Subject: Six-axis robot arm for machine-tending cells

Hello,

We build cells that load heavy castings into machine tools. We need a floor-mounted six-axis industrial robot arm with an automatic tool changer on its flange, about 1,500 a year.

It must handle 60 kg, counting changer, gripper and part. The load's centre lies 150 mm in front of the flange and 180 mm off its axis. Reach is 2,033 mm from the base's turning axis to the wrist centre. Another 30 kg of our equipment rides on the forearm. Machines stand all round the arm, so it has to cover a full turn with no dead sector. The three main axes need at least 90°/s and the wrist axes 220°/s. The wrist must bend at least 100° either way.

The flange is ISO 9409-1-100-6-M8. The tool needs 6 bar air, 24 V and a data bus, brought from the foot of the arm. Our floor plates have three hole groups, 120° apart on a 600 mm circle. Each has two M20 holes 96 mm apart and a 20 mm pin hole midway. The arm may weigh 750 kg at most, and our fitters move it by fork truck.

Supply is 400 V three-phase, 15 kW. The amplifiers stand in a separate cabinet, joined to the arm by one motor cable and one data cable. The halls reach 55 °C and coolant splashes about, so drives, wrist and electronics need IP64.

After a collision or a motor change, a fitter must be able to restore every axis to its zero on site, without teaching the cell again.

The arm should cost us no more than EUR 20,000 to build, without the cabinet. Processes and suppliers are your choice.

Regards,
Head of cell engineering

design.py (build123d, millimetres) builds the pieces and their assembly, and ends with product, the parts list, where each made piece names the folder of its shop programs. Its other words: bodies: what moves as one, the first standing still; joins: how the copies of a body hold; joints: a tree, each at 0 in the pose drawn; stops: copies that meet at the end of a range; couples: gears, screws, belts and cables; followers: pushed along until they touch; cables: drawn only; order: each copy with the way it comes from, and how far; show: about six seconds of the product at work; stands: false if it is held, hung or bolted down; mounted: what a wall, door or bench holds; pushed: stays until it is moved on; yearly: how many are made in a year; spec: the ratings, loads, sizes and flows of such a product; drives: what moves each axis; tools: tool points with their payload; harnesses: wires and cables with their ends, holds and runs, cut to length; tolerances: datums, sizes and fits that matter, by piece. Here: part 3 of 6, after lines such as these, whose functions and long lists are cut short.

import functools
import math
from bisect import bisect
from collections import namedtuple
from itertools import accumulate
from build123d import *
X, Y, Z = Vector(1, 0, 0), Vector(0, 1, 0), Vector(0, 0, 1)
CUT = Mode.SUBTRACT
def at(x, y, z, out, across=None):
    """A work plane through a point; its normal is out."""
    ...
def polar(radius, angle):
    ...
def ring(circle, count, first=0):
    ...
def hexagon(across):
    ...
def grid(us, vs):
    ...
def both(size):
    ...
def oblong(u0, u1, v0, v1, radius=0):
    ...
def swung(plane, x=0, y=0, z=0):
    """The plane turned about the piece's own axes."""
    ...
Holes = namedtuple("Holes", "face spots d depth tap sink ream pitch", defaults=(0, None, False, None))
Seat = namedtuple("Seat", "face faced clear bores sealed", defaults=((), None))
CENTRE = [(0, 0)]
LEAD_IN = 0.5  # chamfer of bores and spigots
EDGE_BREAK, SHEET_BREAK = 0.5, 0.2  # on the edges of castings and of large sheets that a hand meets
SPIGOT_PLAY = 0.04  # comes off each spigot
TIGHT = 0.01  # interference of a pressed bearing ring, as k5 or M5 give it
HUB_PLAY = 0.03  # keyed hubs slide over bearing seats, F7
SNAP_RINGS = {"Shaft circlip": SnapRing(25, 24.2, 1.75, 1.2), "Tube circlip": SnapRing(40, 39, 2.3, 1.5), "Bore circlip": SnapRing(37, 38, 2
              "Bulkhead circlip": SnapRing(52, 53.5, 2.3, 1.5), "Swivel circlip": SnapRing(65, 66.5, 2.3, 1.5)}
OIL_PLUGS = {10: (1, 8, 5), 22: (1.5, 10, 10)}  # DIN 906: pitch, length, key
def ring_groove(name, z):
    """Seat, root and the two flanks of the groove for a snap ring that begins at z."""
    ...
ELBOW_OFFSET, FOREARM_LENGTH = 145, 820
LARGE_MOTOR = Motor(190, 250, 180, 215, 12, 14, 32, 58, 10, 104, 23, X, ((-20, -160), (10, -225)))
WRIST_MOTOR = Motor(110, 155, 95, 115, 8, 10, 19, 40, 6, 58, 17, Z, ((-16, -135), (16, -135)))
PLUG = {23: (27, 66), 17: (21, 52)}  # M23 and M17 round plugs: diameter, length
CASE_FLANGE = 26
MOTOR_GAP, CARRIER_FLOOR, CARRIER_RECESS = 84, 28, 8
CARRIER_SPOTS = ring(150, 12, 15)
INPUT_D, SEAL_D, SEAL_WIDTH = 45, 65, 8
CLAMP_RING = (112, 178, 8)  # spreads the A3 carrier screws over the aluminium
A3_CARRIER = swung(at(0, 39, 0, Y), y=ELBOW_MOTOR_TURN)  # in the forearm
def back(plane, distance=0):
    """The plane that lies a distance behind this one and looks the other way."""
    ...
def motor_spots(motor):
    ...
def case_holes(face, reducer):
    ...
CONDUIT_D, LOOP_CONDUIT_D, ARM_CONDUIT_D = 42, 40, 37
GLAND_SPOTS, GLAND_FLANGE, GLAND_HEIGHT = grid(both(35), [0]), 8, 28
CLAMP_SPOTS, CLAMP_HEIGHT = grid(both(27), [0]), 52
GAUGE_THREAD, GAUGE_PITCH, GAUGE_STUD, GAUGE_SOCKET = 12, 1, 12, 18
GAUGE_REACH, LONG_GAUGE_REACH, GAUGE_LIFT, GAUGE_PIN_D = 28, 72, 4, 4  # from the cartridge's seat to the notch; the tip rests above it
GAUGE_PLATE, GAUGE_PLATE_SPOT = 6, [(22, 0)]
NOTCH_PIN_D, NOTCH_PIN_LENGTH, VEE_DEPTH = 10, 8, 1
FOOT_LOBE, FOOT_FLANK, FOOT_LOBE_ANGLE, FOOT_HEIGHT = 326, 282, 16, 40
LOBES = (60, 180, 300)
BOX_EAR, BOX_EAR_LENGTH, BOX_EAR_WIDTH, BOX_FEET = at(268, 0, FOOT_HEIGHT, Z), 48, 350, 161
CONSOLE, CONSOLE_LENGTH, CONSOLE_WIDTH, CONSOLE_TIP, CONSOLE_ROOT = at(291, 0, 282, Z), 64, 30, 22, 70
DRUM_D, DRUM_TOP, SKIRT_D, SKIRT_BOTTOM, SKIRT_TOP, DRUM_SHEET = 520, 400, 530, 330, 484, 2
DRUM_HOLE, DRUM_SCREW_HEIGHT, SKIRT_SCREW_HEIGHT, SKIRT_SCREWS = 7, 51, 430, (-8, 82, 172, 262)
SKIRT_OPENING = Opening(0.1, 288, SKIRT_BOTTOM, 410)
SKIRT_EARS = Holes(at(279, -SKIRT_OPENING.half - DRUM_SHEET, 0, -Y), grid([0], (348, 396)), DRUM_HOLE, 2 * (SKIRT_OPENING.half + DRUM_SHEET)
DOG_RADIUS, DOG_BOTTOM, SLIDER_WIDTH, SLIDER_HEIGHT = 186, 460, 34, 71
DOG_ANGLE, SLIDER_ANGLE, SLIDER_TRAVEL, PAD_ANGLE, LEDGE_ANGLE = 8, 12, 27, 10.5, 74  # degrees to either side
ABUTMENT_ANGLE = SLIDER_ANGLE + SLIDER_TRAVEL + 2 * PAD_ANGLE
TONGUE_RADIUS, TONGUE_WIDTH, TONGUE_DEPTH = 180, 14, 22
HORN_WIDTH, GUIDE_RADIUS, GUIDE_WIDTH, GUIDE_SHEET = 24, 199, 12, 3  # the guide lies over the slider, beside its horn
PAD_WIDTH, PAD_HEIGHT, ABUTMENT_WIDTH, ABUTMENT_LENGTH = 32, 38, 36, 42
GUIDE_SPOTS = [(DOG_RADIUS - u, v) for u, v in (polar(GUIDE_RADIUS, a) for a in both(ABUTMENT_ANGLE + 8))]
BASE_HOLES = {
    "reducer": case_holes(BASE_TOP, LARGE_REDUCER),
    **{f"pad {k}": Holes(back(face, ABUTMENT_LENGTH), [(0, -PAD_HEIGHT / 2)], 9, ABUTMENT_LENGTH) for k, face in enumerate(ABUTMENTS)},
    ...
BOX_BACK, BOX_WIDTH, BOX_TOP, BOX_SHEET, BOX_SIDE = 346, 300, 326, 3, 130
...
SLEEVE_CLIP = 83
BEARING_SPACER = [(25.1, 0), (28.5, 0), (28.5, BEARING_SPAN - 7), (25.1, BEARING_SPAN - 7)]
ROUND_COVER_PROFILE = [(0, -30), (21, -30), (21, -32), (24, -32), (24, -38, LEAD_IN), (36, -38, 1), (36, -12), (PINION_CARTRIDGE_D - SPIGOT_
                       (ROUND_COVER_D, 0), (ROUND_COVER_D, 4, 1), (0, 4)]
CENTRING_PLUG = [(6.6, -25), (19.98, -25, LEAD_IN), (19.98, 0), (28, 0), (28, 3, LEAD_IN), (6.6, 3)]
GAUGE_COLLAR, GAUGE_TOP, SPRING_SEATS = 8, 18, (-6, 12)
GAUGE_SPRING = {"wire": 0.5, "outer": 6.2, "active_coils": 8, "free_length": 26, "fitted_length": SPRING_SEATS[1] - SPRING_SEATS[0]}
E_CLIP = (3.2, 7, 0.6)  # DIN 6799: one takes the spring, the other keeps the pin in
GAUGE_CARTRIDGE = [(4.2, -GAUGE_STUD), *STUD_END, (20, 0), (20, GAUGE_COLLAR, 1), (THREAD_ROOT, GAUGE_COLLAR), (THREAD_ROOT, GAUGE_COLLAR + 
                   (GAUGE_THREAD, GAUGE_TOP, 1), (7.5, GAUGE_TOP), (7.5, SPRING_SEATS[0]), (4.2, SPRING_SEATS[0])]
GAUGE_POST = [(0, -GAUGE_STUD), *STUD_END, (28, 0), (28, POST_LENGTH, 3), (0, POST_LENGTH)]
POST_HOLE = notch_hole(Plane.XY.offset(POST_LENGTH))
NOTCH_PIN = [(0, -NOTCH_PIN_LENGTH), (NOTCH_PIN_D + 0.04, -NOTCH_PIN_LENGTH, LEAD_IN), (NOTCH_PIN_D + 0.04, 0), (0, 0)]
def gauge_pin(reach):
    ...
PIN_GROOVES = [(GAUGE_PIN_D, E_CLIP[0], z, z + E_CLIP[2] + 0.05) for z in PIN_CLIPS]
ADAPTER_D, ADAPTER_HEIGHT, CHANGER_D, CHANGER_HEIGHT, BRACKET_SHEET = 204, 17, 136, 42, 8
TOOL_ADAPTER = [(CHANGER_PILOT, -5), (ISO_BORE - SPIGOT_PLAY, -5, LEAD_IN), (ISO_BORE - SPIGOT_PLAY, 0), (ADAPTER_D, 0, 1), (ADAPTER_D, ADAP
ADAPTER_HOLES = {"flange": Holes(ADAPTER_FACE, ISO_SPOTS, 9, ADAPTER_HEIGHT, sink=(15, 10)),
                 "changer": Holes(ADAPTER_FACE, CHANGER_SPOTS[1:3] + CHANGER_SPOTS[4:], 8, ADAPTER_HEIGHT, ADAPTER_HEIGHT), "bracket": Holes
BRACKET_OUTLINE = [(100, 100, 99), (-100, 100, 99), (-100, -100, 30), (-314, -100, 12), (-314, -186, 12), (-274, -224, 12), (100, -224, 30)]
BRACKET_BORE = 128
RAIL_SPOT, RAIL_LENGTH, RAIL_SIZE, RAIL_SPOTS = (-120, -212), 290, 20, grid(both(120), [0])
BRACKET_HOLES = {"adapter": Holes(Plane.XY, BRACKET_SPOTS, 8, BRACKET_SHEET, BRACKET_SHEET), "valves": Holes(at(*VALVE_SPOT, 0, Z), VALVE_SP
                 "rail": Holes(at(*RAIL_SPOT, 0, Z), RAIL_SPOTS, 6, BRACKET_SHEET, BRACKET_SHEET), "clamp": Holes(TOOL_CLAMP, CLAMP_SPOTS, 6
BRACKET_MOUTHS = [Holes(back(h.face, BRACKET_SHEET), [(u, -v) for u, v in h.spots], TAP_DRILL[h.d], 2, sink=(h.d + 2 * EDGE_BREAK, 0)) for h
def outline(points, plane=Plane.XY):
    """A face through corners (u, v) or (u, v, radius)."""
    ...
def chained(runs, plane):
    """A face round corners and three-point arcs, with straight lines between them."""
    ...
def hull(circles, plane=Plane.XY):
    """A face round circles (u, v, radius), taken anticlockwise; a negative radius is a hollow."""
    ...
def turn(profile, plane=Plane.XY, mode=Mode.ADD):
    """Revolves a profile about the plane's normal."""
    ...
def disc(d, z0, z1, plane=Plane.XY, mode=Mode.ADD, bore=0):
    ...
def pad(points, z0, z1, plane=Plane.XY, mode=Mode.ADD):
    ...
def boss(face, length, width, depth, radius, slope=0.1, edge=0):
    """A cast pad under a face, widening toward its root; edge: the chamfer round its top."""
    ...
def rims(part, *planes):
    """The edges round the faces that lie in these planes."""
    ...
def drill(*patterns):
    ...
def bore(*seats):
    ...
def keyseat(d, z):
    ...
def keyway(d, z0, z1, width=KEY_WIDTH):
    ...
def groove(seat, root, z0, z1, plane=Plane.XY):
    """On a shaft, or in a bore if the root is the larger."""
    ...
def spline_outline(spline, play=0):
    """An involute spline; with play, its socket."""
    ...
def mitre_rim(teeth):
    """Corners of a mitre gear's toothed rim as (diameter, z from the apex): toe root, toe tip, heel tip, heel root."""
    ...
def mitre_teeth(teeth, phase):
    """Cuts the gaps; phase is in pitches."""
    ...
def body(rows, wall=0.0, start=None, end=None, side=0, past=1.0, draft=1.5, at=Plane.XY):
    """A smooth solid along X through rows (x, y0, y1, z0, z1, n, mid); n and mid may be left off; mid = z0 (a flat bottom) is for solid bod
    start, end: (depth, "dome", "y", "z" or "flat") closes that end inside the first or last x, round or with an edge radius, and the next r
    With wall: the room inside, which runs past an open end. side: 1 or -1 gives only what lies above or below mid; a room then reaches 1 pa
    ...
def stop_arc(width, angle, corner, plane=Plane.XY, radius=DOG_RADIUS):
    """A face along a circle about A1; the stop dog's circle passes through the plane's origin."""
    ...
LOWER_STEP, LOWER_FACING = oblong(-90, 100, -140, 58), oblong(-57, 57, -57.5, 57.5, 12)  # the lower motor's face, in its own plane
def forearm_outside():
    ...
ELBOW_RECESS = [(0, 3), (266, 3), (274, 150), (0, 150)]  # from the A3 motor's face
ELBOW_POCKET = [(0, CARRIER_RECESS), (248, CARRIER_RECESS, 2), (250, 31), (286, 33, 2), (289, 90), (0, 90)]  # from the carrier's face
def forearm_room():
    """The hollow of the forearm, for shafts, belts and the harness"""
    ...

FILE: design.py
def make_forearm():
    with BuildPart() as forearm:
        add(forearm_outside())
        add(forearm_room(), mode=CUT)
        turn(ELBOW_RECESS, back(A3_CARRIER, MOTOR_GAP), CUT)
        turn(ELBOW_POCKET, A3_CARRIER, CUT)
        chamfer(forearm.edges(Select.NEW).sort_by(SortBy.LENGTH)[-1], EDGE_BREAK)  # mouth of the reducer's pocket
        pad(LOWER_FACING, 0, 4, A4_MOTOR, CUT)
        bore(*FOREARM_SEATS.values())
        chamfer(rims(forearm, NOSE_FACE) + rims(forearm, A4_MOTOR.offset(3)).filter_by(GeomType.BSPLINE), EDGE_BREAK)
        groove(*BULKHEAD_GROOVE, BULKHEAD)
        drill(*FOREARM_HOLES.values())
        for mouth in (SUPPLY_OUTLET.offset(6), FOREARM_GROMMET.offset(6), INSPECTION_CAP):  # where the grommets and the cap go in
            chamfer(forearm.edges().filter_by(lambda edge: edge.is_closed).sort_by(lambda edge: (edge.center(CenterOf.MASS) - mouth.origin).length)[0], EDGE_BREAK)
    return forearm.part


def make_a4_housing():
    with BuildPart() as housing:
        turn(A4_HOUSING)
        pad(oblong(*both(40), *both(A4_GAUGE_FLAT / 2)), -GAUGE_PLATE, 0, A4_GAUGE, CUT)
        drill(*A4_HOUSING_HOLES.values())
    return housing.part


def belt_case(plane, inset=0):
    """Outline of the fork's hollow arm and its cover."""
    return hull([(0, 0, 65 - inset), (62, -114, -60 - inset), (CROSS_AXIS, 0, 56 - inset), (62, 114, -60 - inset)], plane)


def belt_pocket(plane, radius):
    return hull([(0, 0, radius), (CROSS_AXIS, 0, radius)], plane)


FORK_GAP = [(-100, FORK_NEAR - 2), (CROTCH, FORK_NEAR - 2, 14), (CROTCH, FORK_FAR, 14), (-100, FORK_FAR)]
FORK_PAD_D = 112
# A cast scallop in each inner edge of the fork's hollow arm clears the swivel's neck over the stroke of the A5 buffers
NECK_RELIEF, NECK_RELIEF_SPOTS = [(0, 0), (130, 0), (100, 25), (0, 25)], grid([90], both(107))


@functools.cache
def wrist_outside():
    with BuildPart() as wrist:
        add(body(WRIST_ROWS, start=(74, "y")))
        extrude(belt_case(at(0, 30, 0, Y)), CASE_RIM - 30, dir=Y)
        pad(FORK_GAP, -100, 100, mode=CUT)
        for x, z in NECK_RELIEF_SPOTS:
            turn(NECK_RELIEF, at(x, FORK_FAR, z, Y), CUT)
        disc(FORK_PAD_D, -8, 0, at(0, FORK_NEAR, 0, Y))
        disc(134, -20, 3, at(WRIST_BACK, 0, 0, X))
        with BuildPart():
            loft([hull([(u, v, r + grow) for u, v, r in COVER_FLAT], ROUND_COVER.offset(-down)) for down, grow in COVER_FLAT_FLANK], ruled=True)
            pad([(0.3, 0), (1.9, 70), (50, 70), (50, -70), (1.9, -70)], -100, 100, at(*ROUND_COVER.origin, X), Mode.INTERSECT)  # draft
        turn([(0, 3), (ROUND_COVER_D + 2, 3), (ROUND_COVER_D + 12, -18), (0, -18)], ROUND_COVER)
        for face in WRIST_PORTS:
            boss(face, 30, 26, 12, 10, 0.3)
    return wrist.part


@functools.cache
def wrist_room():
    """The gear chamber, which lies close round the gears, and the belt pocket"""
    side = at(0, 0, 0, Y)
    with BuildPart() as room:
        pad(GEAR_CHAMBER, -68, 34, side)
        fillet(room.edges().filter_by(Plane.XZ), 8)
        pad(FILLER_WAY, -12, 12, side)
        pad(DRY_HOLLOW, -68, CASE_RIM, side)
        extrude(belt_pocket(at(0, CASE_FLOOR + 3, 0, Y), CASE_INSIDE), 70, dir=Y)
        disc(CARTRIDGE_D - 6, 20, 70, at(CROSS_AXIS, 0, 0, Y))
    return room.part


def make_wrist_body():
    with BuildPart() as wrist:
        add(wrist_outside())
        chamfer(rims(wrist, at(0, CASE_RIM, 0, Y)), EDGE_BREAK)
        add(wrist_room(), mode=CUT)
        extrude(belt_pocket(at(0, CASE_FLOOR, 0, Y), CASE_INSIDE - 2), 4, dir=Y, mode=CUT)
        for u, v in ROLLER_PIVOTS.values():
            disc(ROLLER_ROOM, CASE_FLOOR, CASE_RIM, at(u, 0, -v, Y), CUT)
        bore(*WRIST_SEATS.values())
        disc(140, -V_RING_LAND, 4, WRIST_SEATS["A4"].face, CUT, bore=V_RING_SEAT)
        drill(*WRIST_HOLES.values())
    return wrist.part


@functools.cache
def swivel_outside():
    with BuildPart() as swivel:
        turn([(0, 10), (NECK_D - 8, 10), (NECK_D - 2, 102), (0, 102)])
        pad([(-90, SWIVEL_NEAR + 6), (0, SWIVEL_NEAR + 4), (90, SWIVEL_NEAR + 6), (90, -3), (70, 16.4), (0, 18), (-70, 16.4), (-90, -3)], 0, 110, mode=Mode.INTERSECT)  # bevelled beside the flat
        turn([(0, 40), (84, 40), (86, 73), (NECK_D, 99), (NECK_D, SWIVEL_TOP + 3, 3 + EDGE_BREAK), (0, SWIVEL_TOP + 3)])
        turn([(0, SWIVEL_NEAR - 3), (SWIVEL_D, SWIVEL_NEAR - 3), (SWIVEL_D, -36), (SWIVEL_D - 3, -33), (SWIVEL_D - 3, 20, 6), (132, SWIVEL_FAR + 3), (0, SWIVEL_FAR + 3)], at(0, 0, 0, Y, -Z))
        for face, size in zip(SWIVEL_PORTS, (24, 19)):
            boss(face, size, size, 26, 9)
        top, seat = A6_GAUGE.origin.Z + 12, A6_GAUGE.origin.Y
        extrude(outline([(58, 90), (seat, 112, 10), (seat, top, 3), (NECK_D / 2 + 2, top), (NECK_D / 2 + 2, SWIVEL_TOP - 2), (58, SWIVEL_TOP - 2)], Plane.YZ), 12, both=True, taper=1.5)  # lug of the A6 gauge
    return swivel.part


@functools.cache
def swivel_room():
    with BuildPart() as room:
        turn([(0, -90), (A5_CASE - 6, -90), (A5_CASE - 6, 30, 10), (80, 30), (74, 24), (54, 24), (54, 75), (0, 75)], at(0, 0, 0, Y, -Z))
        turn([(0, 20), (54, 20), (54, 78), (90, 99), (A6_CASE - 6, 99), (A6_CASE - 6, 150), (0, 150)])
    return room.part


def make_swivel_housing():
    with BuildPart() as swivel:
        add(swivel_outside())
        add(swivel_room(), mode=CUT)
        bore(*SWIVEL_SEATS.values())
        groove(*SWIVEL_GROOVE, SWIVEL_SEATS["bearing"].face)
        drill(*SWIVEL_HOLES.values())
    return swivel.part


# ================================================================ covers and small machined pieces
# The belt cover and the motors' flanges go on with flange sealant
COVER_EDGE, COVER_SINK, COVER_FLOOR = 4, 10, CASE_RIM + COVER_HEIGHT - SHAFT_BEARINGS[1]
COVER_SEATS = [Seat(at(x, 0, SHAFT_BEARINGS[1] - CASE_RIM, -Z), 0, 0, [(24, 6.3), (21, 7.3)]) for x in (0, CROSS_AXIS)]
# The A5 belt is laid slack and tensioned once the cover carries both shafts: one port lies over the roller's eccentric and lock screw, the other over the free span, for the gauge
BELT_PORTS, BELT_PORT_D = [ROLLER_PIVOTS["A5"], (CROSS_AXIS / 2, -28)], 22
COVER_HOLES = {"screws": Holes(Plane.XY.offset(COVER_HEIGHT), COVER_SPOTS, 5.5, COVER_HEIGHT, sink=(COVER_SINK, 6)),
               "pins": Holes(back(Plane.XY), [(u, -v) for u, v in COVER_PINS], 4, COVER_HEIGHT, ream=True),
               "ports": Holes(Plane.XY.offset(COVER_HEIGHT), BELT_PORTS, BELT_PORT_D, COVER_FLOOR, COVER_FLOOR, pitch=OIL_PLUGS[BELT_PORT_D][0]),
               "gauge": Holes(Plane.XY.offset(COVER_HEIGHT), [A5_GAUGE_SPOT], GAUGE_THREAD, COVER_HEIGHT, COVER_HEIGHT, pitch=GAUGE_PITCH)}
COVER_MOUTHS = Holes(Plane.XY.offset(COVER_HEIGHT), COVER_SPOTS, COVER_SINK, 1, sink=(COVER_SINK + 2 * EDGE_BREAK, 0))


def make_belt_cover():
    with BuildPart() as cover:
        extrude(belt_case(Plane.XY), COVER_HEIGHT, dir=Z)
        chamfer(cover.edges().group_by(Axis.Z)[-1], COVER_EDGE)
        chamfer(rims(cover, Plane.XY), EDGE_BREAK)
        extrude(belt_pocket(Plane.XY, CASE_INSIDE - 2), SHAFT_BEARINGS[1] - CASE_RIM, dir=Z, mode=CUT)
        disc(ROLLER_ROOM, 0, SHAFT_BEARINGS[1] - CASE_RIM, at(*ROLLER_PIVOTS["A5"], 0, Z), CUT)
        bore(*COVER_SEATS)
        drill(*COVER_HOLES.values())
        drill(COVER_MOUTHS)
    return cover.part


ROUND_COVER_HOLES = Holes(Plane.XY.offset(4), ROUND_COVER_SPOTS, 4.5, 4)


def make_round_cover():
    with BuildPart() as cover:
        turn(ROUND_COVER_PROFILE)
        o_ring_groove("cover", COVER_SEAL)
        drill(ROUND_COVER_HOLES)
    return cover.part


def make_tool_flange():
    with BuildPart() as flange:
        turn(TOOL_FLANGE)
        drill(*TOOL_FLANGE_HOLES.values())
    return flange.part

def make_tool_adapter():
    with BuildPart() as adapter:
        turn(TOOL_ADAPTER)
        drill(*ADAPTER_HOLES.values())
        pad(TOOL_SLOT, 0, ADAPTER_HEIGHT, mode=CUT)
    return adapter.part


SPACER_HOLES = Holes(Plane.XY.offset(SPACER_LENGTH), motor_spots(WRIST_MOTOR), 9, SPACER_LENGTH)
SPACER_OUTLINE = oblong(*both(WRIST_MOTOR.square / 2), *both(WRIST_MOTOR.square / 2))


def make_motor_spacer():
    with BuildPart() as spacer:
        turn(MOTOR_SPACER)
        pad(SPACER_OUTLINE, -40, 40, mode=Mode.INTERSECT)
        drill(SPACER_HOLES)
    return spacer.part


@functools.cache
def make_sleeve_cartridge():
    with BuildPart() as cartridge:
        turn(SLEEVE_CARTRIDGE)
        groove(*CARTRIDGE_GROOVE)
        o_ring_groove("sleeve", SPIGOT_SEAL)
        drill(SLEEVE_CARTRIDGE_HOLES)
    return cartridge.part


SHIM_HOLES = Holes(Plane.XY.offset(MESH_SHIM), CARTRIDGE_SPOTS, 6, MESH_SHIM)


@functools.cache
def make_cartridge_shim():
    inside, outside, thickness = CARTRIDGE_SHIM
    with BuildPart() as shim:
        disc(outside, 0, thickness, bore=inside)
        drill(SHIM_HOLES)
    return shim.part


def make_pinion_cartridge():
    with BuildPart() as cartridge:
        turn(PINION_CARTRIDGE)
        groove(*CARTRIDGE_GROOVE)
        o_ring_groove("cover", SPIGOT_SEAL)
    return cartridge.part


@functools.cache
def make_bearing_spacer():
    with BuildPart() as spacer:
        turn(BEARING_SPACER)
    return spacer.part


def make_centring_plug():
    with BuildPart() as plug:
        turn(CENTRING_PLUG)
    return plug.part


GAUGE_FLATS, POST_FLATS = (17, 2, GAUGE_COLLAR), (24, POST_LENGTH - 12, POST_LENGTH)  # across, from, to


def spanner_flats(across, z0, z1):
    for side in both(1):
        pad(oblong(side * across / 2, side * across, *both(across)), z0, z1, mode=CUT)


@functools.cache
def make_gauge_cartridge():
    with BuildPart() as cartridge:
        turn(GAUGE_CARTRIDGE)
        spanner_flats(*GAUGE_FLATS)
    return cartridge.part


@functools.cache
def make_gauge_pin(reach=GAUGE_REACH):
    with BuildPart() as pin:
        turn(gauge_pin(reach))
        for clip in PIN_GROOVES:
            groove(*clip)
    return pin.part


def make_long_gauge_pin():
    return make_gauge_pin(LONG_GAUGE_REACH)


@functools.cache
def make_gauge_spring():
    with BuildPart() as spring:
        disc(GAUGE_SPRING["outer"], 0, GAUGE_SPRING["fitted_length"], bore=GAUGE_SPRING["outer"] - 2 * GAUGE_SPRING["wire"])
    return spring.part


GAUGE_PLATE_HOLES = [Holes(Plane.XY.offset(GAUGE_PLATE), spots, d, GAUGE_PLATE) for spots, d in ((CENTRE, GAUGE_THREAD + 0.5), (GAUGE_PLATE_SPOT, 6))]


def gauge_plate_outline():
    return hull([(0, 0, 11.5), (*GAUGE_PLATE_SPOT[0], 8)])


@functools.cache
def make_gauge_plate():
    with BuildPart() as plate:
        extrude(gauge_plate_outline(), GAUGE_PLATE, dir=Z)
        drill(*GAUGE_PLATE_HOLES)
    return plate.part


@functools.cache
def make_notch_pin():
    with BuildPart() as pin:
        turn(NOTCH_PIN)
        pad([(0, -VEE_DEPTH), *grid(both(2 * VEE_DEPTH), [VEE_DEPTH])], *both(NOTCH_PIN_D), Plane.YZ, CUT)
    return pin.part


NOTCH_RING_HOLES = Holes(Plane.XY.offset(NOTCH_RING[2]), A4_CARRIER_SPOTS, 8.4, NOTCH_RING[2])


def notch_ring_outline():
    """Round, with a short land on either side of the notch."""
    radius, land = NOTCH_RING[1] / 2, 6
    rim, start = math.hypot(radius, land), math.degrees(math.atan(land / radius))
    notch = [[(radius, -VEE_DEPTH)], [(radius - VEE_DEPTH, 0)], [(radius, VEE_DEPTH)]]
    return chained([*notch, *([polar(rim, a) for a in half] for half in ((start, 90, 180), (180, 270, -start)))], swung(Plane.XY, z=-A4_GAUGE_ANGLE))


def make_notch_ring():
    with BuildPart() as part:
        extrude(notch_ring_outline(), NOTCH_RING[2], dir=Z)
        disc(NOTCH_RING[0], 0, NOTCH_RING[2], mode=CUT)
        drill(NOTCH_RING_HOLES)
    return part.part


def make_gauge_post():
    with BuildPart() as post:
        turn(GAUGE_POST)
        spanner_flats(*POST_FLATS)
        drill(POST_HOLE)
    return post.part


def make_gauge_bracket():
    with BuildPart() as bracket:
        pad(GUSSET, *both(GUSSET_WIDTH / 2), Plane.XZ)
        drill(*GAUGE_BRACKET_HOLES.values())
    return bracket.part


CLAMP_RING_HOLES = Holes(Plane.XY.offset(CLAMP_RING[2]), CARRIER_SPOTS, 17, CLAMP_RING[2])


def make_clamp_ring():
    inside, outside, thickness = CLAMP_RING
    with BuildPart() as part:
        disc(outside, 0, thickness, bore=inside)
        drill(CLAMP_RING_HOLES)
    return part.part


SLIDER_PLAY = 0.4


def slider_outline():
    return stop_arc(SLIDER_WIDTH, SLIDER_ANGLE, 2)


def tongue_outline():
    return stop_arc(TONGUE_WIDTH - SLIDER_PLAY, SLIDER_ANGLE - 0.5, 2, radius=TONGUE_RADIUS)


def horn_outline():
    return stop_arc(HORN_WIDTH - 3, SLIDER_ANGLE, 2, radius=TONGUE_RADIUS + 1)


def make_trailing_stop():
    with BuildPart() as slider:
        extrude(slider_outline(), PAD_HEIGHT - 1, dir=Z)
        extrude(horn_outline(), SLIDER_HEIGHT, dir=Z)
        extrude(tongue_outline(), TONGUE_DEPTH - SLIDER_PLAY, dir=-Z)
    return slider.part


GUIDE_HOLES = Holes(Plane.XY.offset(GUIDE_SHEET), GUIDE_SPOTS, 5.5, GUIDE_SHEET)


def guide_outline():
    return stop_arc(GUIDE_WIDTH, ABUTMENT_ANGLE + 10, 3, radius=GUIDE_RADIUS)


def make_stop_guide():
    with BuildPart() as guide:
        extrude(guide_outline(), GUIDE_SHEET, dir=Z)
        drill(GUIDE_HOLES)
    return guide.part


PAD_LENGTH = 2 * DOG_RADIUS * math.sin(math.radians(PAD_ANGLE))
PAD_END = at(0, -PAD_LENGTH / 2, 0, Vector(*polar(1, PAD_ANGLE - 90)), Vector(*polar(1, PAD_ANGLE)))
PAD_THREAD = Holes(PAD_END, CENTRE, 8, 26, 21)


@functools.cache
def make_stop_pad():
    with BuildPart() as cushion:
        pad(oblong(*both(PAD_WIDTH / 2), *both(PAD_LENGTH)), *both(PAD_HEIGHT / 2))
        for end in (PAD_END, swung(PAD_END, x=180)):
            split(bisect_by=end, keep=Keep.BOTTOM)
        drill(PAD_THREAD)
    return cushion.part


DATA_OUTLINE = oblong(*both(DATA_LENGTH / 2), *both(DATA_WIDTH / 2), 4)
LID_HOLES = Holes(Plane.XY.offset(LID_SHEET), DATA_HOLES["lid"].spots, 4.5, LID_SHEET)


def make_data_box():
    with BuildPart() as box:
        pad(DATA_OUTLINE, 0, DATA_HEIGHT)
        pad(DATA_POCKET, DATA_FLOOR, DATA_HEIGHT, mode=CUT)
        pad(DATA_WINDOW, -DATA_WALL - 1, 0, DATA_SIDE, CUT)
        drill(*DATA_HOLES.values())
    return box.part


def make_data_box_lid():
    with BuildPart() as lid:
        pad(DATA_OUTLINE, 0, LID_SHEET)
        drill(LID_HOLES)
    return lid.part


def make_lid_gasket():
    with BuildPart() as gasket:
        pad(DATA_OUTLINE, 0, GASKET_SHEET)
        pad(DATA_POCKET, 0, GASKET_SHEET, mode=CUT)
        drill(LID_HOLES)
    return gasket.part


def make_resolver_board():
    with BuildPart() as board:
        pad(oblong(*both(BOARD_LENGTH / 2), *both(BOARD_WIDTH / 2)), 0, BOARD_THICKNESS)
        drill(Holes(Plane.XY.offset(BOARD_THICKNESS), BOARD_SPOTS, BOARD_HOLE, BOARD_THICKNESS))
    return board.part


RAIL_HOLES = Holes(Plane.XY.offset(RAIL_SIZE), RAIL_SPOTS, 6.6, RAIL_SIZE)


def make_guard_bar():
    with BuildPart() as rail:
        pad(oblong(*both(RAIL_LENGTH / 2), *both(RAIL_SIZE / 2)), 0, RAIL_SIZE)
        drill(RAIL_HOLES)
    return rail.part


# ================================================================ gears and shafts
def mitre_blank(teeth, bore_d, rest):
    rim = mitre_rim(teeth)
    return [(bore_d, rim[0][1]), *rim, (rest[0][0], rim[3][1]), *rest]


A6_SLEEVE_GEAR = mitre_blank(SMALL_MITRE, 17, [(SLEEVE_TRACK, SLEEVE_BEARING - TRACK_LEAD), (SLEEVE_TRACK - TRACK_LEAD, SLEEVE_BEARING), (25 + TIGHT, SLEEVE_BEARING), (25 + TIGHT, 62),
                                               (24.98, 63), (24.98, SLEEVE_END, LEAD_IN), (21, SLEEVE_END, LEAD_IN), (21, SLEEVE_END - 4), (17, SLEEVE_END - 4)])
A6_PINION = mitre_blank(SMALL_MITRE, A6_SPLINE.bore, [(19.5, A6_PINION_BACK, LEAD_IN), (A6_SPLINE.bore, A6_PINION_BACK)])
A6_STEM_PINION = mitre_blank(SMALL_MITRE, 0, [(19.5, STEM_SHOULDER), (17 + TIGHT, STEM_SHOULDER), (17 + TIGHT, A6_PINION_BEARING + 6, LEAD_IN), (15, A6_PINION_BEARING + 6), (15, STEM_BEARING - 1),
                                              (12 + TIGHT, STEM_BEARING - 1), (12 + TIGHT, STEM_BEARING + 12), (11.8, STEM_BEARING + 13), (11.8, STEM_END, A6_SPLINE.nose), (0, STEM_END)])
WHEEL_FRONT, WHEEL_BACK = WHEEL_SHIM[2] - SHAFT_SHOULDERS[0], -SHAFT_BEARINGS[0] - WHEEL_SHIM[2]
A5_WHEEL = mitre_blank(LARGE_MITRE, 19, [(28, 44), (19, 44), (19, WHEEL_BACK), (12 + HUB_PLAY, WHEEL_BACK), (12 + HUB_PLAY, WHEEL_FRONT), (19, WHEEL_FRONT)])
A5_PINION = mitre_blank(LARGE_MITRE, 26 - TIGHT, [(32, 37.5), (28.5, 37.5), (28.5, PINION_BEARING), (25 + TIGHT, PINION_BEARING), (25 + TIGHT, PINION_SEAL + 1), (24.6, PINION_SEAL + 2),
                                                  (24.6, A5_PINION_SHOULDER), (22, A5_PINION_SHOULDER), (22, A5_PINION_END, A5_SPLINE.nose), (13, A5_PINION_END), (13, STEM_BEARING + 10),
                                                  (19, STEM_BEARING + 10), (19, STEM_BEARING + 5), (21, STEM_BEARING + 5), (21, A6_PINION_BEARING + 5), (26 - TIGHT, A6_PINION_BEARING + 5)])
# Grooves: seat, root, from, to
SLEEVE_GROOVE, PINION_GROOVE, A4_TUBE_GROOVE = ring_groove("Shaft circlip", SLEEVE_CLIP), ring_groove("Shaft circlip", PINION_BEARING + CLIP_PLANE), ring_groove("Tube circlip", A4_PULLEY_END)
A5_PINION_RELIEF, STEM_RELIEF = ((s.module * (s.teeth + 2), s.relief, end - SPLINE_LENGTH - HOB_RUN_OUT, end - SPLINE_LENGTH) for s, end in ((A5_SPLINE, A5_PINION_END), (A6_SPLINE, STEM_END)))
# Run-outs for the broach
A5_TUBE_RELIEF, A6_SHAFT_RELIEF = ((s.bore, s.module * (s.teeth + 2) + 0.5, APEX + end + 1, APEX + end + 4) for s, end in ((A5_SPLINE, A5_PINION_END), (A6_SPLINE, STEM_END)))
COUPLING_RELIEF = (WRIST_MOTOR.shaft, 26, 187, 190)


def cut_spline(spline, z0, z1):
    with BuildPart(mode=Mode.PRIVATE) as gaps:
        disc(spline.module * (spline.teeth + 4), z0, z1)
        pad(spline_outline(spline), z0, z1, mode=CUT)
    add(gaps.part, mode=CUT)


@functools.cache
def make_a6_sleeve_gear():
    with BuildPart() as gear:
        turn(A6_SLEEVE_GEAR)
        mitre_teeth(SMALL_MITRE, 0)
        groove(*SLEEVE_GROOVE)
        keyseat(25, A6_BELT_PLANE - 1)
    return gear.part


def make_a6_pinion():
    with BuildPart() as gear:
        turn(A6_PINION)
        mitre_teeth(SMALL_MITRE, 0.5)
        pad(spline_outline(A6_SPLINE, SPLINE_PLAY), A6_PINION[0][1], A6_PINION_BACK, mode=CUT)
    return gear.part


def make_a6_stem_pinion():
    with BuildPart() as gear:
        turn(A6_STEM_PINION)
        mitre_teeth(SMALL_MITRE, 0.5)
        groove(*STEM_RELIEF)
        cut_spline(A6_SPLINE, STEM_RELIEF[3], STEM_END)
    return gear.part


def make_a5_wheel():
    with BuildPart() as gear:
        turn(A5_WHEEL)
        mitre_teeth(LARGE_MITRE, 0)
        keyway(12, 0, 50)
    return gear.part


def make_a5_pinion():
    with BuildPart() as gear:
        turn(A5_PINION)
        mitre_teeth(LARGE_MITRE, 0.5)
        groove(*PINION_GROOVE)
        groove(*A5_PINION_RELIEF)
        cut_spline(A5_SPLINE, A5_PINION_RELIEF[3], A5_PINION_END)
    return gear.part


@functools.cache
def make_cross_shaft():
    with BuildPart() as shaft:
        turn(CROSS_SHAFT)
        for z in CROSS_SHAFT_KEYS:
            keyseat(12, z)
    return shaft.part


def make_a4_drive_tube():
    with BuildPart() as tube:
        turn(A4_TUBE)
        groove(*A4_TUBE_GROOVE)
        for z in A4_TUBE_KEYS:
            keyseat(40, z)
    return tube.part


def make_a5_drive_tube():
    with BuildPart() as tube:
        turn(A5_TUBE)
        groove(*A5_TUBE_RELIEF)
        pad(spline_outline(A5_SPLINE, SPLINE_PLAY), A5_TUBE_FRONT, A5_TUBE_RELIEF[2], mode=CUT)
        keyseat(25, A5_TUBE_KEY)
    return tube.part


def make_a6_drive_shaft():
    with BuildPart() as shaft:
        turn(A6_SHAFT)
        groove(*A6_SHAFT_RELIEF)
        pad(spline_outline(A6_SPLINE, SPLINE_PLAY), A6_SHAFT_FRONT, A6_SHAFT_RELIEF[2], mode=CUT)
        drill(COUPLING_PIN)
    return shaft.part


def make_a6_coupling():
    with BuildPart() as coupling:
        turn(COUPLING)
        groove(*COUPLING_RELIEF)
        keyway(WRIST_MOTOR.shaft, COUPLING_RELIEF[3], 216, WRIST_MOTOR.key)
        drill(COUPLING_PIN, COUPLING_SCREW._replace(depth=8, tap=8))
    return coupling.part


# ================================================================ sheet metal
SHELL_FLAT = 2 * DRUM_SHEET  # between the rolled part and a flange's bend


def shell_bend(d, opening):
    """The centre of a flange's bend, and the angle at which the rolled part begins."""
    out, y = d / 2 + DRUM_SHEET, opening.half + 2 * DRUM_SHEET
    centre = Vector(math.sqrt(out ** 2 + SHELL_FLAT ** 2 - y ** 2), y)
    return centre, math.degrees(math.atan2(y, centre.X) + math.atan(SHELL_FLAT / out))


def open_shell(d, z0, z1, opening):
    """A rolled sheet that is open toward +x, with a flange on either edge."""
    t, (centre, first) = DRUM_SHEET, shell_bend(d, opening)
    inner, outer = ([centre + Vector(polar(r, a)) for a in (180 + first, 225 + first / 2, 270)] for r in (t, 2 * t))
    runs = [[polar(d / 2, first)], inner, [(opening.reach, opening.half + t)], [(opening.reach, opening.half)], outer[::-1], [polar(d / 2 - t, first)]]
    with BuildPart(mode=Mode.PRIVATE) as shell:
        revolve(outline(oblong(d / 2 - t, d / 2, z0, z1), swung(Plane.XZ, z=first)), Axis.Z, 360 - 2 * first)
        for plane in (Plane.XY.offset(opening.z0), back(Plane.XY, -opening.z0)):
            extrude(chained(runs, plane), opening.z1 - opening.z0, dir=Z)
        chamfer(rims(shell, *(Plane.XY.offset(z) for z in (z0, z1, opening.z0, opening.z1)), Plane.YZ.offset(opening.reach)), SHEET_BREAK)
        for radius, a in grid((d / 2 - t, d / 2), both(first)):  # the ends over the flanges
            pad([(radius + u, v) for u, v in ring(2 * SHEET_BREAK, 4)], opening.z1 + t, z1, swung(Plane.XY, z=a), CUT)
    add(shell.part)


def make_drum():
    with BuildPart() as drum:
        open_shell(DRUM_D, FOOT_HEIGHT, DRUM_TOP, DRUM_OPENING)
        drill(*DRUM_FLANGES, *[Holes(BASE_HOLES[f"drum {a}"].face.offset(DRUM_SHEET), CENTRE, DRUM_HOLE, 3) for a in LOBES])
    return drum.part


def make_skirt():
    with BuildPart() as skirt:
        open_shell(SKIRT_D, SKIRT_BOTTOM, SKIRT_TOP, SKIRT_OPENING)
        drill(SKIRT_EARS, *[Holes(COLUMN_HOLES[f"skirt {a}"].face.offset(DRUM_SHEET), CENTRE, DRUM_HOLE, 3) for a in SKIRT_SCREWS])
    return skirt.part


def channel(width, depth, sheet, ear=0):
    """Section of a bent channel whose back lies on v = 0; the bends' inside radius is one thickness."""
    half = width / 2
    tip = [(half, sheet - depth, sheet), (half + ear, sheet - depth, 0), (half + ear, -depth, 0), (half - sheet, -depth, 2 * sheet)] if ear else [(half, -depth, 0), (half - sheet, -depth, 0)]
    side = [(half, 0, 2 * sheet), *tip, (half - sheet, -sheet, sheet)]
    return side + [(-u, v, r) for u, v, r in side[::-1]]


BOX_HEIGHT = BOX_TOP - FOOT_HEIGHT - 2 * BOX_SHEET  # between floor and roof, which are TIG welded to the walls all round


def in_box(plane):
    return Plane(BOX_FACE.location.inverse() * plane.location)


BOX_DATA_SIDE = in_box(Plane(DATA_BOX.location * DATA_SIDE.location))
CLINCH = {4: (5.4, 7.9, 2), 5: (6.4, 8.7, 2), 6: (8.7, 11, 4)}  # self-clinching nuts: hole, body, height
BOX_HOLES = {"plate": Holes(Plane.XY, PLATE_SPOTS, CLINCH[5][0], BOX_SHEET),
             **{f"drum {k}": Holes(in_box(h.face.offset(-DRUM_SHEET)), h.spots, CLINCH[6][0], BOX_SHEET) for k, h in enumerate(DRUM_FLANGES)},
             "data box": Holes(BOX_DATA_SIDE.offset(BOX_SHEET), DATA_HOLES["side"].spots, 5.5, BOX_SHEET)}


def roof_slot(gap, start=DRUM_D / 2 + 1):
    """Round the gauge bracket; it is open toward the drum, so that the box comes off by itself."""
    end, half = CONSOLE.origin.X + GUSSET_FOOT / 2 + gap, GUSSET_WIDTH / 2 + gap
    return [(start, half), (end, half, max(gap, 0)), (end, -half, max(gap, 0)), (start, -half)]


def roof_outline():
    corners = [(BOX_BACK, -BOX_WIDTH / 2, 2 * BOX_SHEET), (BOX_BACK, BOX_WIDTH / 2, 2 * BOX_SHEET), (BOX_BACK - BOX_SIDE, BOX_WIDTH / 2), *roof_slot(ROOF_GAP, BOX_BACK - BOX_SIDE), (BOX_BACK - BOX_SIDE, -BOX_WIDTH / 2)]
    return (outline(corners) - Face(Wire.make_circle(DRUM_D / 2 + 1))).face()


def make_box_roof():
    with BuildPart() as roof:
        extrude(roof_outline(), BOX_SHEET, dir=Z)
        chamfer(roof.edges().filter_by(Plane.XY), SHEET_BREAK)
    return roof.part


FLOOR_SIDE = [(BOX_BACK, BOX_WIDTH / 2, 2 * BOX_SHEET), *((BOX_EAR.origin.X + u, v, r) for u, v, r in ((21, BOX_WIDTH / 2, 2), (21, BOX_FEET + 11, 5), (-21, BOX_FEET + 11, 5), (-21, BOX_WIDTH / 2, 2))),
              (BOX_BACK - BOX_SIDE, BOX_WIDTH / 2, 0), (BOX_BACK - BOX_SIDE, BOX_WIDTH / 2 - 6, 0), (DRUM_D / 2 + 4, BOX_WIDTH / 2 - 14, 5)]
FLOOR_OUTLINE = FLOOR_SIDE + [(u, -v, r) for u, v, r in FLOOR_SIDE[::-1]]
FLOOR_HOLES = Holes(BOX_EAR.offset(BOX_SHEET - FOOT_HEIGHT), BASE_HOLES["box"].spots, 9, BOX_SHEET)


def make_box_floor():
    with BuildPart() as floor:
        pad(FLOOR_OUTLINE, 0, BOX_SHEET)
        chamfer(floor.edges().filter_by(Plane.XY), SHEET_BREAK)
        drill(FLOOR_HOLES)
    return floor.part


def make_connector_box():
    with BuildPart() as box:
        pad(channel(BOX_WIDTH, BOX_SIDE, BOX_SHEET), *both(BOX_HEIGHT / 2), Plane.XZ)
        pad(BOX_WINDOW, -BOX_SHEET, 0, mode=CUT)
        pad(DATA_WINDOW, 0, BOX_SHEET, BOX_DATA_SIDE, CUT)
        drill(*BOX_HOLES.values())
    return box.part


PLATE_HOLES = {"screws": Holes(Plane.XY.offset(BOX_SHEET), PLATE_SPOTS, 5.5, BOX_SHEET),
               "hose": Holes(Plane.XY.offset(BOX_SHEET), [HOSE_SPOT], CONDUIT_D + 2, BOX_SHEET),
               "socket": Holes(at(*SOCKET_SPOT, BOX_SHEET, Z), SOCKET_SPOTS, CLINCH[4][0], BOX_SHEET),
               "gland": Holes(at(*HOSE_SPOT, BOX_SHEET, Z), GLAND_SPOTS, CLINCH[6][0], BOX_SHEET),
               "earth": Holes(Plane.XY.offset(BOX_SHEET), [EARTH_SPOT], 6, BOX_SHEET, BOX_SHEET)}
CLINCH_NUTS = {"Plate nut": (5, "Connector box", [BOX_HOLES["plate"]]), "Drum nut": (6, "Connector box", [BOX_HOLES["drum 0"], BOX_HOLES["drum 1"]]),
               "Socket nut": (4, "Connector plate", [PLATE_HOLES["socket"]]), "Gland nut": (6, "Connector plate", [PLATE_HOLES["gland"]])}


def make_connector_plate():
    with BuildPart() as plate:
        pad(PLATE_OUTLINE, 0, BOX_SHEET)
        pad(SOCKET_CUTOUT, 0, BOX_SHEET, at(*SOCKET_SPOT, 0, Z), CUT)
        drill(*PLATE_HOLES.values())
    return plate.part


def make_plate_gasket():
    with BuildPart() as gasket:
        pad(PLATE_OUTLINE, 0, GASKET_SHEET)
        pad(BOX_WINDOW, 0, GASKET_SHEET, mode=CUT)
        drill(PLATE_HOLES["screws"])
    return gasket.part


HOOD_RELIEF, HOOD_LIP = 5, HOOD_DEPTH - 1
HOOD_HOLES = Holes(Plane.XY.offset(HOOD_SHEET - HOOD_DEPTH), HOOD_SPOTS, 7, HOOD_SHEET)


def make_cable_hood():
    with BuildPart() as hood:
        pad(channel(HOOD_WIDTH, HOOD_DEPTH, HOOD_SHEET, HOOD_EAR), *both(HOOD_HEIGHT / 2 - HOOD_RELIEF), Plane.XZ)
        pad(channel(HOOD_HEIGHT, HOOD_LIP, HOOD_SHEET), *both(HOOD_WIDTH / 2 - HOOD_RELIEF), Plane.YZ)
        drill(HOOD_HOLES)
    return hood.part


HANGER_LENGTH = HANGER_DROP + 38
HANGER_HOLES = Holes(Plane.XY.offset(HANGER_SHEET), HANGER_SPOTS, 6.6, HANGER_SHEET)
HANGER_CLAMP = Holes(at(0, 0, HANGER_DROP, X, Z), CLAMP_SPOTS, 6, HANGER_SHEET, HANGER_SHEET)


def make_conduit_hanger():
    t = HANGER_SHEET
    with BuildPart() as hanger:
        pad([(-t, 0, 2 * t), (HANGER_FOOT, 0), (HANGER_FOOT, t), (0, t, t), (0, HANGER_LENGTH), (-t, HANGER_LENGTH)], *both(HANGER_WIDTH / 2), Plane.XZ)
        drill(HANGER_HOLES, HANGER_CLAMP)
    return hanger.part


def hose_shelf():
    """Corners of the shelf and its rest, between the two bends."""
    (a, b), (c, d) = ([edge + Z.cross(out) * v for v in both(width / 2)] for edge, out, width, _ in HOSE_LEGS)
    run_in = c - HOSE_LEGS[1][1] * 40
    return [(a.X, a.Y), (b.X, b.Y), (b.X, b.Y + 22, 40), (run_in.X, run_in.Y, 500), (c.X, c.Y), (d.X, d.Y), (a.X, a.Y + 8, 20)]

def make_hose_bracket():
    t, r, top = HOSE_SHEET, HOSE_BEND, HOSE_CLAMP.origin.Z
    with BuildPart() as bracket:
        pad(hose_shelf(), top - t, top)
        for edge, out, width, height in HOSE_LEGS:
            pad([(0, 0), (0, -t), (r + t, -t, r + t), (r + t, height), (r, height), (r, 0, r)], *both(width / 2), Plane(edge, out, out.cross(Z)))
        across = bracket.edges().filter_by(lambda edge: math.isclose(edge.length, t))
        cut_faces = bracket.faces().filter_by(lambda face: any(edge in across for edge in face.edges()))
        chamfer(cut_faces.edges() - across, SHEET_BREAK)
        drill(*HOSE_BRACKET_HOLES.values())
    return bracket.part


def make_tool_bracket():
    with BuildPart() as bracket:
        pad(BRACKET_OUTLINE, -BRACKET_SHEET, 0)
        disc(BRACKET_BORE, -BRACKET_SHEET, 0, mode=CUT)
        chamfer(bracket.edges().filter_by(Plane.XY), SHEET_BREAK)
        drill(*BRACKET_HOLES.values())
        drill(*BRACKET_MOUTHS)
    return bracket.part


# ================================================================ bought parts
CAP_HEAD = {3: (5.5, 2.5), 4: (7, 3), 5: (8.5, 4), 6: (10, 5), 8: (13, 6), 10: (16, 8), 12: (18, 10), 16: (24, 14)}  # head, key
LOW_HEAD = {("ISO7380", 4): (7.6, 2.2, 2.5), ("ISO7380", 5): (9.5, 2.75, 3), ("ISO7380", 6): (10.5, 3.3, 4), ("ISO10642", 5): (11.2, 0, 3), ("ISO4026", 5): (5, 0, 2.5)}  # head, height, key


@functools.cache
def make_screw(standard, d, length):
    head, height, key = LOW_HEAD.get((standard, d)) or (CAP_HEAD[d][0], d, CAP_HEAD[d][1])
    shape = {"ISO4762": [(d, 0), (head, 0), (head, height, d / 10)], "ISO7380": [(d, 0), (head, 0), (head, height / 4), (head * 0.55, height)],
             "ISO10642": [(d, (d - head) / 2), (head, 0)], "ISO4026": [(d, 0)]}[standard]
    with BuildPart() as screw:
        turn([(0, -length), (d, -length, d / 10), *shape, (0, height)])
        pad(hexagon(key), height - d * 0.45, height, mode=CUT)
    return screw.part


@functools.cache
def make_ring(inside, outside, height):
    """Washers, dowels and sleeves."""
    with BuildPart() as part:
        disc(outside, 0, height, bore=inside)
    return part.part


@functools.cache
def make_circlip(name):
    r = SNAP_RINGS[name]
    inside, outside = sorted((r.root, r.root + math.copysign(2 * r.section, r.seat - r.root)))
    with BuildPart() as clip:
        disc(outside, 0, r.thickness, bore=inside)
        pad(oblong(*both(1 if r.root < r.seat else 3), 0, outside), 0, r.thickness, mode=CUT)
    return clip.part


@functools.cache
def make_e_clip():
    with BuildPart() as clip:
        disc(E_CLIP[1], 0, E_CLIP[2], bore=E_CLIP[0])
        pad(oblong(0, E_CLIP[1], -1.4, 1.4), 0, E_CLIP[2], mode=CUT)
    return clip.part


GAUGE_CAP_THREAD = Holes(back(Plane.XY), CENTRE, GAUGE_THREAD, 11, 11, pitch=GAUGE_PITCH)


@functools.cache
def make_gauge_cap():
    with BuildPart() as cap:
        turn([(0, 0), (16, 0), (16, 13, 1), (0, 13)])
        drill(GAUGE_CAP_THREAD)
    return cap.part


@functools.cache
def make_oil_plug(d=10):
    _, length, key = OIL_PLUGS[d]
    with BuildPart() as plug:
        turn([(0, -length), (d, -length, 1), (d, 0, 0.5), (0, 0)])
        pad(hexagon(key), -length / 2, 0, mode=CUT)
    return plug.part


@functools.cache
def make_bearing_ring(size, outer):
    d, outside, width = BEARING[size]
    race = 0.32 * (outside - d)
    with BuildPart() as part:
        if outer:
            turn([(outside, 0, 0.3), (outside, width, 0.3), (outside - race, width), (outside - race, width - 0.3), (d + race + 0.1, width - 0.3), (d + race + 0.1, 0.3), (outside - race, 0.3), (outside - race, 0)])
            disc(outside - race, width / 3, width * 2 / 3, bore=d + race / 2 + 0.1)  # the balls, as a ring
        else:
            disc(d + race, 0, width, bore=d)
            disc(outside, width / 3 - 0.05, width * 2 / 3 + 0.05, mode=CUT, bore=d + race / 2)
    return part.part


@functools.cache
def make_key():
    with BuildPart() as key:
        pad(oblong(*both(KEY_LENGTH / 2), *both(KEY_WIDTH / 2), KEY_WIDTH / 2), 0, KEY_WIDTH)
    return key.part


@functools.cache
def make_o_ring(inside, cord):
    with BuildPart() as seal:
        Torus((inside + cord) / 2, cord / 2)
    return seal.part


O_RING = {"large": (279, 3), "elbow": (235, 3), "A4": (137, 2), "A5": (122, 2), "A6": (107, 2), "carrier": (80, 3), "cover": (63, 2), "cartridge": (71, 2), "sleeve": (47, 2)}
FACE_GROOVE = 2.3  # depth, for a cord of 3


def o_ring_groove(name, z):
    inside, cord = O_RING[name]
    disc(inside + 2 * cord, z - 0.7 * cord, z + 0.7 * cord, mode=CUT, bore=inside)


@functools.cache
def make_seal(name):
    """Its back lies on z = 0, its lip points to the oil."""
    d, outside, width = SEALS[name]
    wall = (outside - d) / 4
    with BuildPart() as seal:
        turn([(d, 0), (outside + 0.3, 0), (outside + 0.3, width, wall / 8), (outside - wall, width), (outside - wall, width / 4), (d + wall, width / 4), (d + wall, width * 0.75), (d, width * 0.75)])
    return seal.part


def make_wrist_seal():
    """As it is before it is stretched onto its seat and its lip is bent back."""
    with BuildPart() as seal:
        turn([(V_RING_SEAT - 3, -V_RING_LAND), (V_RING_SEAT + 14, -V_RING_LAND, 1), (V_RING_SEAT + 14, 3.4), (V_RING_SEAT + 10, 3.4), (V_RING_SEAT - 3, -1)])
    return seal.part


NOTCH_DEPTH = 0.62  # of its width


def notched(across, notch, radius):
    """A motor's section: a square whose corners are hollowed for the screws."""
    half = across / 2
    corner = [(half, half - notch, radius), (half - notch * NOTCH_DEPTH, half - notch * NOTCH_DEPTH, notch / 3), (half - notch, half, radius)]
    return [(u * su, v * sv, r) for su, sv in ((1, 1), (-1, 1), (-1, -1), (1, -1)) for u, v, r in corner[::su * sv]]


def motor_inside(m):
    """z of the front bearing, the ends of the rotor, the rear bearing, the brake and the resolver"""
    return [-round(m.length * share) for share in (0.08, 0.13, 0.58, 0.68, 0.84, 0.94)]


def socket_planes(m):
    """Where the power plug and the resolver plug begin."""
    side = PLUG[m.plug][0] / 2 + 1
    return [at(u, -m.square / 2 - side, z, m.plug_way).offset(side + 2) for u, z in m.sockets]


DRAW_THREADS = [Holes(at(side * WRIST_MOTOR.square / 2, 0, -WRIST_MOTOR.flange / 2, X * side), CENTRE, 5, 14, 14) for side in both(1)]


@functools.cache
def make_motor_housing(m):
    across, step, waist = m.square - 6, -round(m.length * 0.76), round((m.circle / 2 - m.screw) / math.sqrt(2))
    front, rotor_front, rotor_back, rear, brake, resolver = motor_inside(m)
    with BuildPart() as housing:
        pad(oblong(*both(m.square / 2), *both(m.square / 2), m.square / 8), -m.flange, 0)
        turn([(0, 0), (m.spigot - SPIGOT_PLAY, 0), (m.spigot - SPIGOT_PLAY, 4, LEAD_IN), (0, 4)])
        pad(notched(across - 4, across * 0.24, 2), step, -m.flange)
        pad(notched(across, (across / 2 - waist) / NOTCH_DEPTH, 2), step, step + m.flange * 1.5)
        loft([outline(notched(across - less, across * 0.32, 4), Plane.XY.offset(z)) for z, less in ((step, 2), (4 - m.length, 4), (-m.length, 11))], ruled=True)
        turn([(0, -m.length), (across * 0.28, -m.length), (across * 0.26, -m.length - m.flange, 2), (0, -m.length - m.flange)])
        for u, v in grid(*[both(waist - m.screw * 0.6)] * 2):
            disc(m.screw, step - m.screw / 2, step, at(u, v, 0, Z))
            pad(hexagon(m.screw / 2), step - m.screw / 2, step - 1, at(u, v, 0, Z), CUT)
        for u, v in ring(across * 0.62, 4, 45):  # screws of the resolver's cover
            disc(m.screw * 0.7, -m.length - 2, -m.length, at(u, v, 0, Z))
            pad(hexagon(m.screw / 3), -m.length - 2, -m.length, at(u, v, 0, Z), CUT)
        side = PLUG[m.plug][0] / 2 + 1
        for (u, z), socket in zip(m.sockets, socket_planes(m)):
            pad(oblong(*both(side), *both(side), 5), across * 0.3, m.square / 2 + 2 * side - 1, at(u, 0, z, -Y))
            disc(m.plug, -4, 10, socket)
        turn([(0, 4), (m.shaft + 0.2, 4), (m.shaft + 0.2, front + 10), (m.shaft * 2, front + 10), (m.shaft * 2, front), (m.rotor + 2, front), (m.rotor + 2, rear + 10), (m.shaft * 2, rear + 10), (m.shaft * 2, rear),
              (m.rotor, rear), (m.rotor, brake), (m.shaft * 2, brake), (m.shaft * 2, resolver - 3), (0, resolver - 3)], mode=CUT)
        radius = m.screw * 1.125 / 2
        if m == WRIST_MOTOR:
            extrude([hull([(u + shift, v, radius) for shift in both(BELT_TAKE_UP)]) for u, v in motor_spots(m)], m.flange, dir=-Z, mode=CUT)
            drill(*DRAW_THREADS)
        else:
            drill(Holes(Plane.XY, motor_spots(m), 2 * radius, m.flange))
    return housing.part


@functools.cache
def make_motor_rotor(m):
    _, rotor_front, rotor_back, _, _, resolver = motor_inside(m)
    with BuildPart() as rotor:
        turn([(0, resolver), (m.shaft, resolver), (m.shaft, rotor_back), (m.rotor, rotor_back), (m.rotor, rotor_front), (m.shaft, rotor_front), (m.shaft, m.shaft_length, 1), (0, m.shaft_length)])
        pad(oblong(12, m.shaft_length - 4, *both(m.key / 2), m.key / 2), 0, m.shaft / 2 + HUB_KEYWAY[m.key] - 0.3, at(0, 0, 0, X, Z))
    return rotor.part


def make_motor_bearing(m):
    return make_ring(m.shaft + 0.1, m.shaft * 2, 10)


def make_motor_brake(m):
    _, _, _, rear, brake, _ = motor_inside(m)
    return make_ring(m.shaft + 1, m.rotor, rear - brake)


def make_motor_resolver(m):
    return make_ring(m.shaft + 1, m.shaft * 2, 12)


@functools.cache
def make_plug(size):
    d, length = PLUG[size]
    with BuildPart() as plug:
        turn([(0, 11), (size, 11), (size, 0), (d, 0, 1), (d, 18, 0.5), (d - 3, 18), (d - 3, 21), (d - 1, 21), (d - 1, length - 14, 1), (d - 8, length - 14), (d - 8, length, 1), (0, length)])
        pad(ring(d - 2, 6), length - 13, length - 4)
    return plug.part


@functools.cache
def make_reducer_case(r, seal):
    with BuildPart() as case:
        turn([(r.carrier + 0.2, 12), (r.case, 12, 1), (r.case, r.seat - CASE_FLANGE), (r.flange, r.seat - CASE_FLANGE, 1), (r.flange, r.seat, 1), (r.case - SPIGOT_PLAY, r.seat),
              (r.case - SPIGOT_PLAY, r.length, 1), (0, r.length), (0, r.length - 6), (r.carrier + 0.2, r.length - 6)])
        for z in main_bearing_places(r):
            disc(r.carrier + 20, z, z + 18, mode=CUT)
        o_ring_groove(seal, r.seat + 12)
        drill(Holes(Plane.XY.offset(r.seat), case_holes(Plane.XY, r).spots, 13, CASE_FLANGE))
    return case.part


def main_bearing_places(r):
    return 22, r.length - 32


def make_main_bearing(r):
    return make_ring(r.carrier - 19.8, r.carrier + 20, 18)


@functools.cache
def make_reducer_carrier(r):
    with BuildPart() as carrier:
        turn([(INPUT_D + 0.2, 0), (r.carrier - SPIGOT_PLAY, 0, 1), (r.carrier - SPIGOT_PLAY, r.length - 8), (INPUT_D + 0.2, r.length - 8)])
        disc(INPUT_D + 11, r.length - 30.1, r.length, mode=CUT)
        for z in main_bearing_places(r):
            disc(r.case, z - 0.1, z + 18.1, mode=CUT, bore=r.carrier - 20)
        inside, cord = O_RING["carrier"]
        disc(inside + 2 * cord, 0, FACE_GROOVE, mode=CUT, bore=inside - 2)
        drill(CARRIER_THREADS)
    return carrier.part


CARRIER_THREADS = Holes(back(Plane.XY), CARRIER_SPOTS, 16, 28, 28)


@functools.cache
def make_reducer_input(r):
    m = LARGE_MOTOR
    with BuildPart() as shaft:
        disc(INPUT_D, 10 - MOTOR_GAP, r.length - 6.1)
        disc(INPUT_D + 10, r.length - 30, r.length - 6.1)
        disc(m.shaft + 0.03, -MOTOR_GAP, m.shaft_length + 2 - MOTOR_GAP, mode=CUT)
        keyway(m.shaft, -MOTOR_GAP, m.shaft_length - MOTOR_GAP, m.key)
    return shaft.part


def make_a4_reducer_case():
    with BuildPart() as case:
        turn([(124.2, 2), (A4_D, 2, 1), (A4_D, A4_REDUCER_LENGTH, 1), (A4_SPIGOT - SPIGOT_PLAY, A4_REDUCER_LENGTH), (A4_SPIGOT - SPIGOT_PLAY, A4_CARRIER_LENGTH, LEAD_IN), (124.2, A4_CARRIER_LENGTH)])
        o_ring_groove("A4", A4_REDUCER_LENGTH + 5)
        drill(A4_CASE_HOLES)
    return case.part


A4_CASE_HOLES = Holes(back(Plane.XY, -2), A4_SPOTS, 6.6, A4_REDUCER_LENGTH, sink=(11, 7))
A4_CARRIER_HOLES = Holes(Plane.XY.offset(A4_CARRIER_LENGTH), A4_CARRIER_SPOTS, 9, A4_CARRIER_LENGTH)


def make_a4_reducer_carrier():
    with BuildPart() as carrier:
        turn([(CARTRIDGE_FLANGE, 0, LEAD_IN), (124, 0), (124, A4_CARRIER_LENGTH), (54, A4_CARRIER_LENGTH), (54, 5), (CARTRIDGE_FLANGE, 5)])
        disc(67, 19.9, 40.1, mode=CUT)
        drill(A4_CARRIER_HOLES)
    return carrier.part


def make_a4_reducer_input():
    end = A4_TUBE_SHOULDER - END_FLOAT + FOREARM_LENGTH - WRIST_BACK
    with BuildPart() as sleeve:
        turn([(40, 10), (53.8, 10), (53.8, end), (40, end, 0.8)])
        disc(66, 20, 40, bore=40)
        keyway(40, 10, end)
    return sleeve.part


A5_CASE_HOLES = Holes(back(Plane.XY, -10), A5_CASE_SPOTS, 6.6, 10)
A5_CARRIER_THREADS = [Holes(back(Plane.XY), A5_OUTER_SPOTS, 8, 17, 17), Holes(back(Plane.XY), A5_INNER_SPOTS, 6, 17, 17), Holes(back(Plane.XY, -9), CENTRE, 6, 14, 14)]
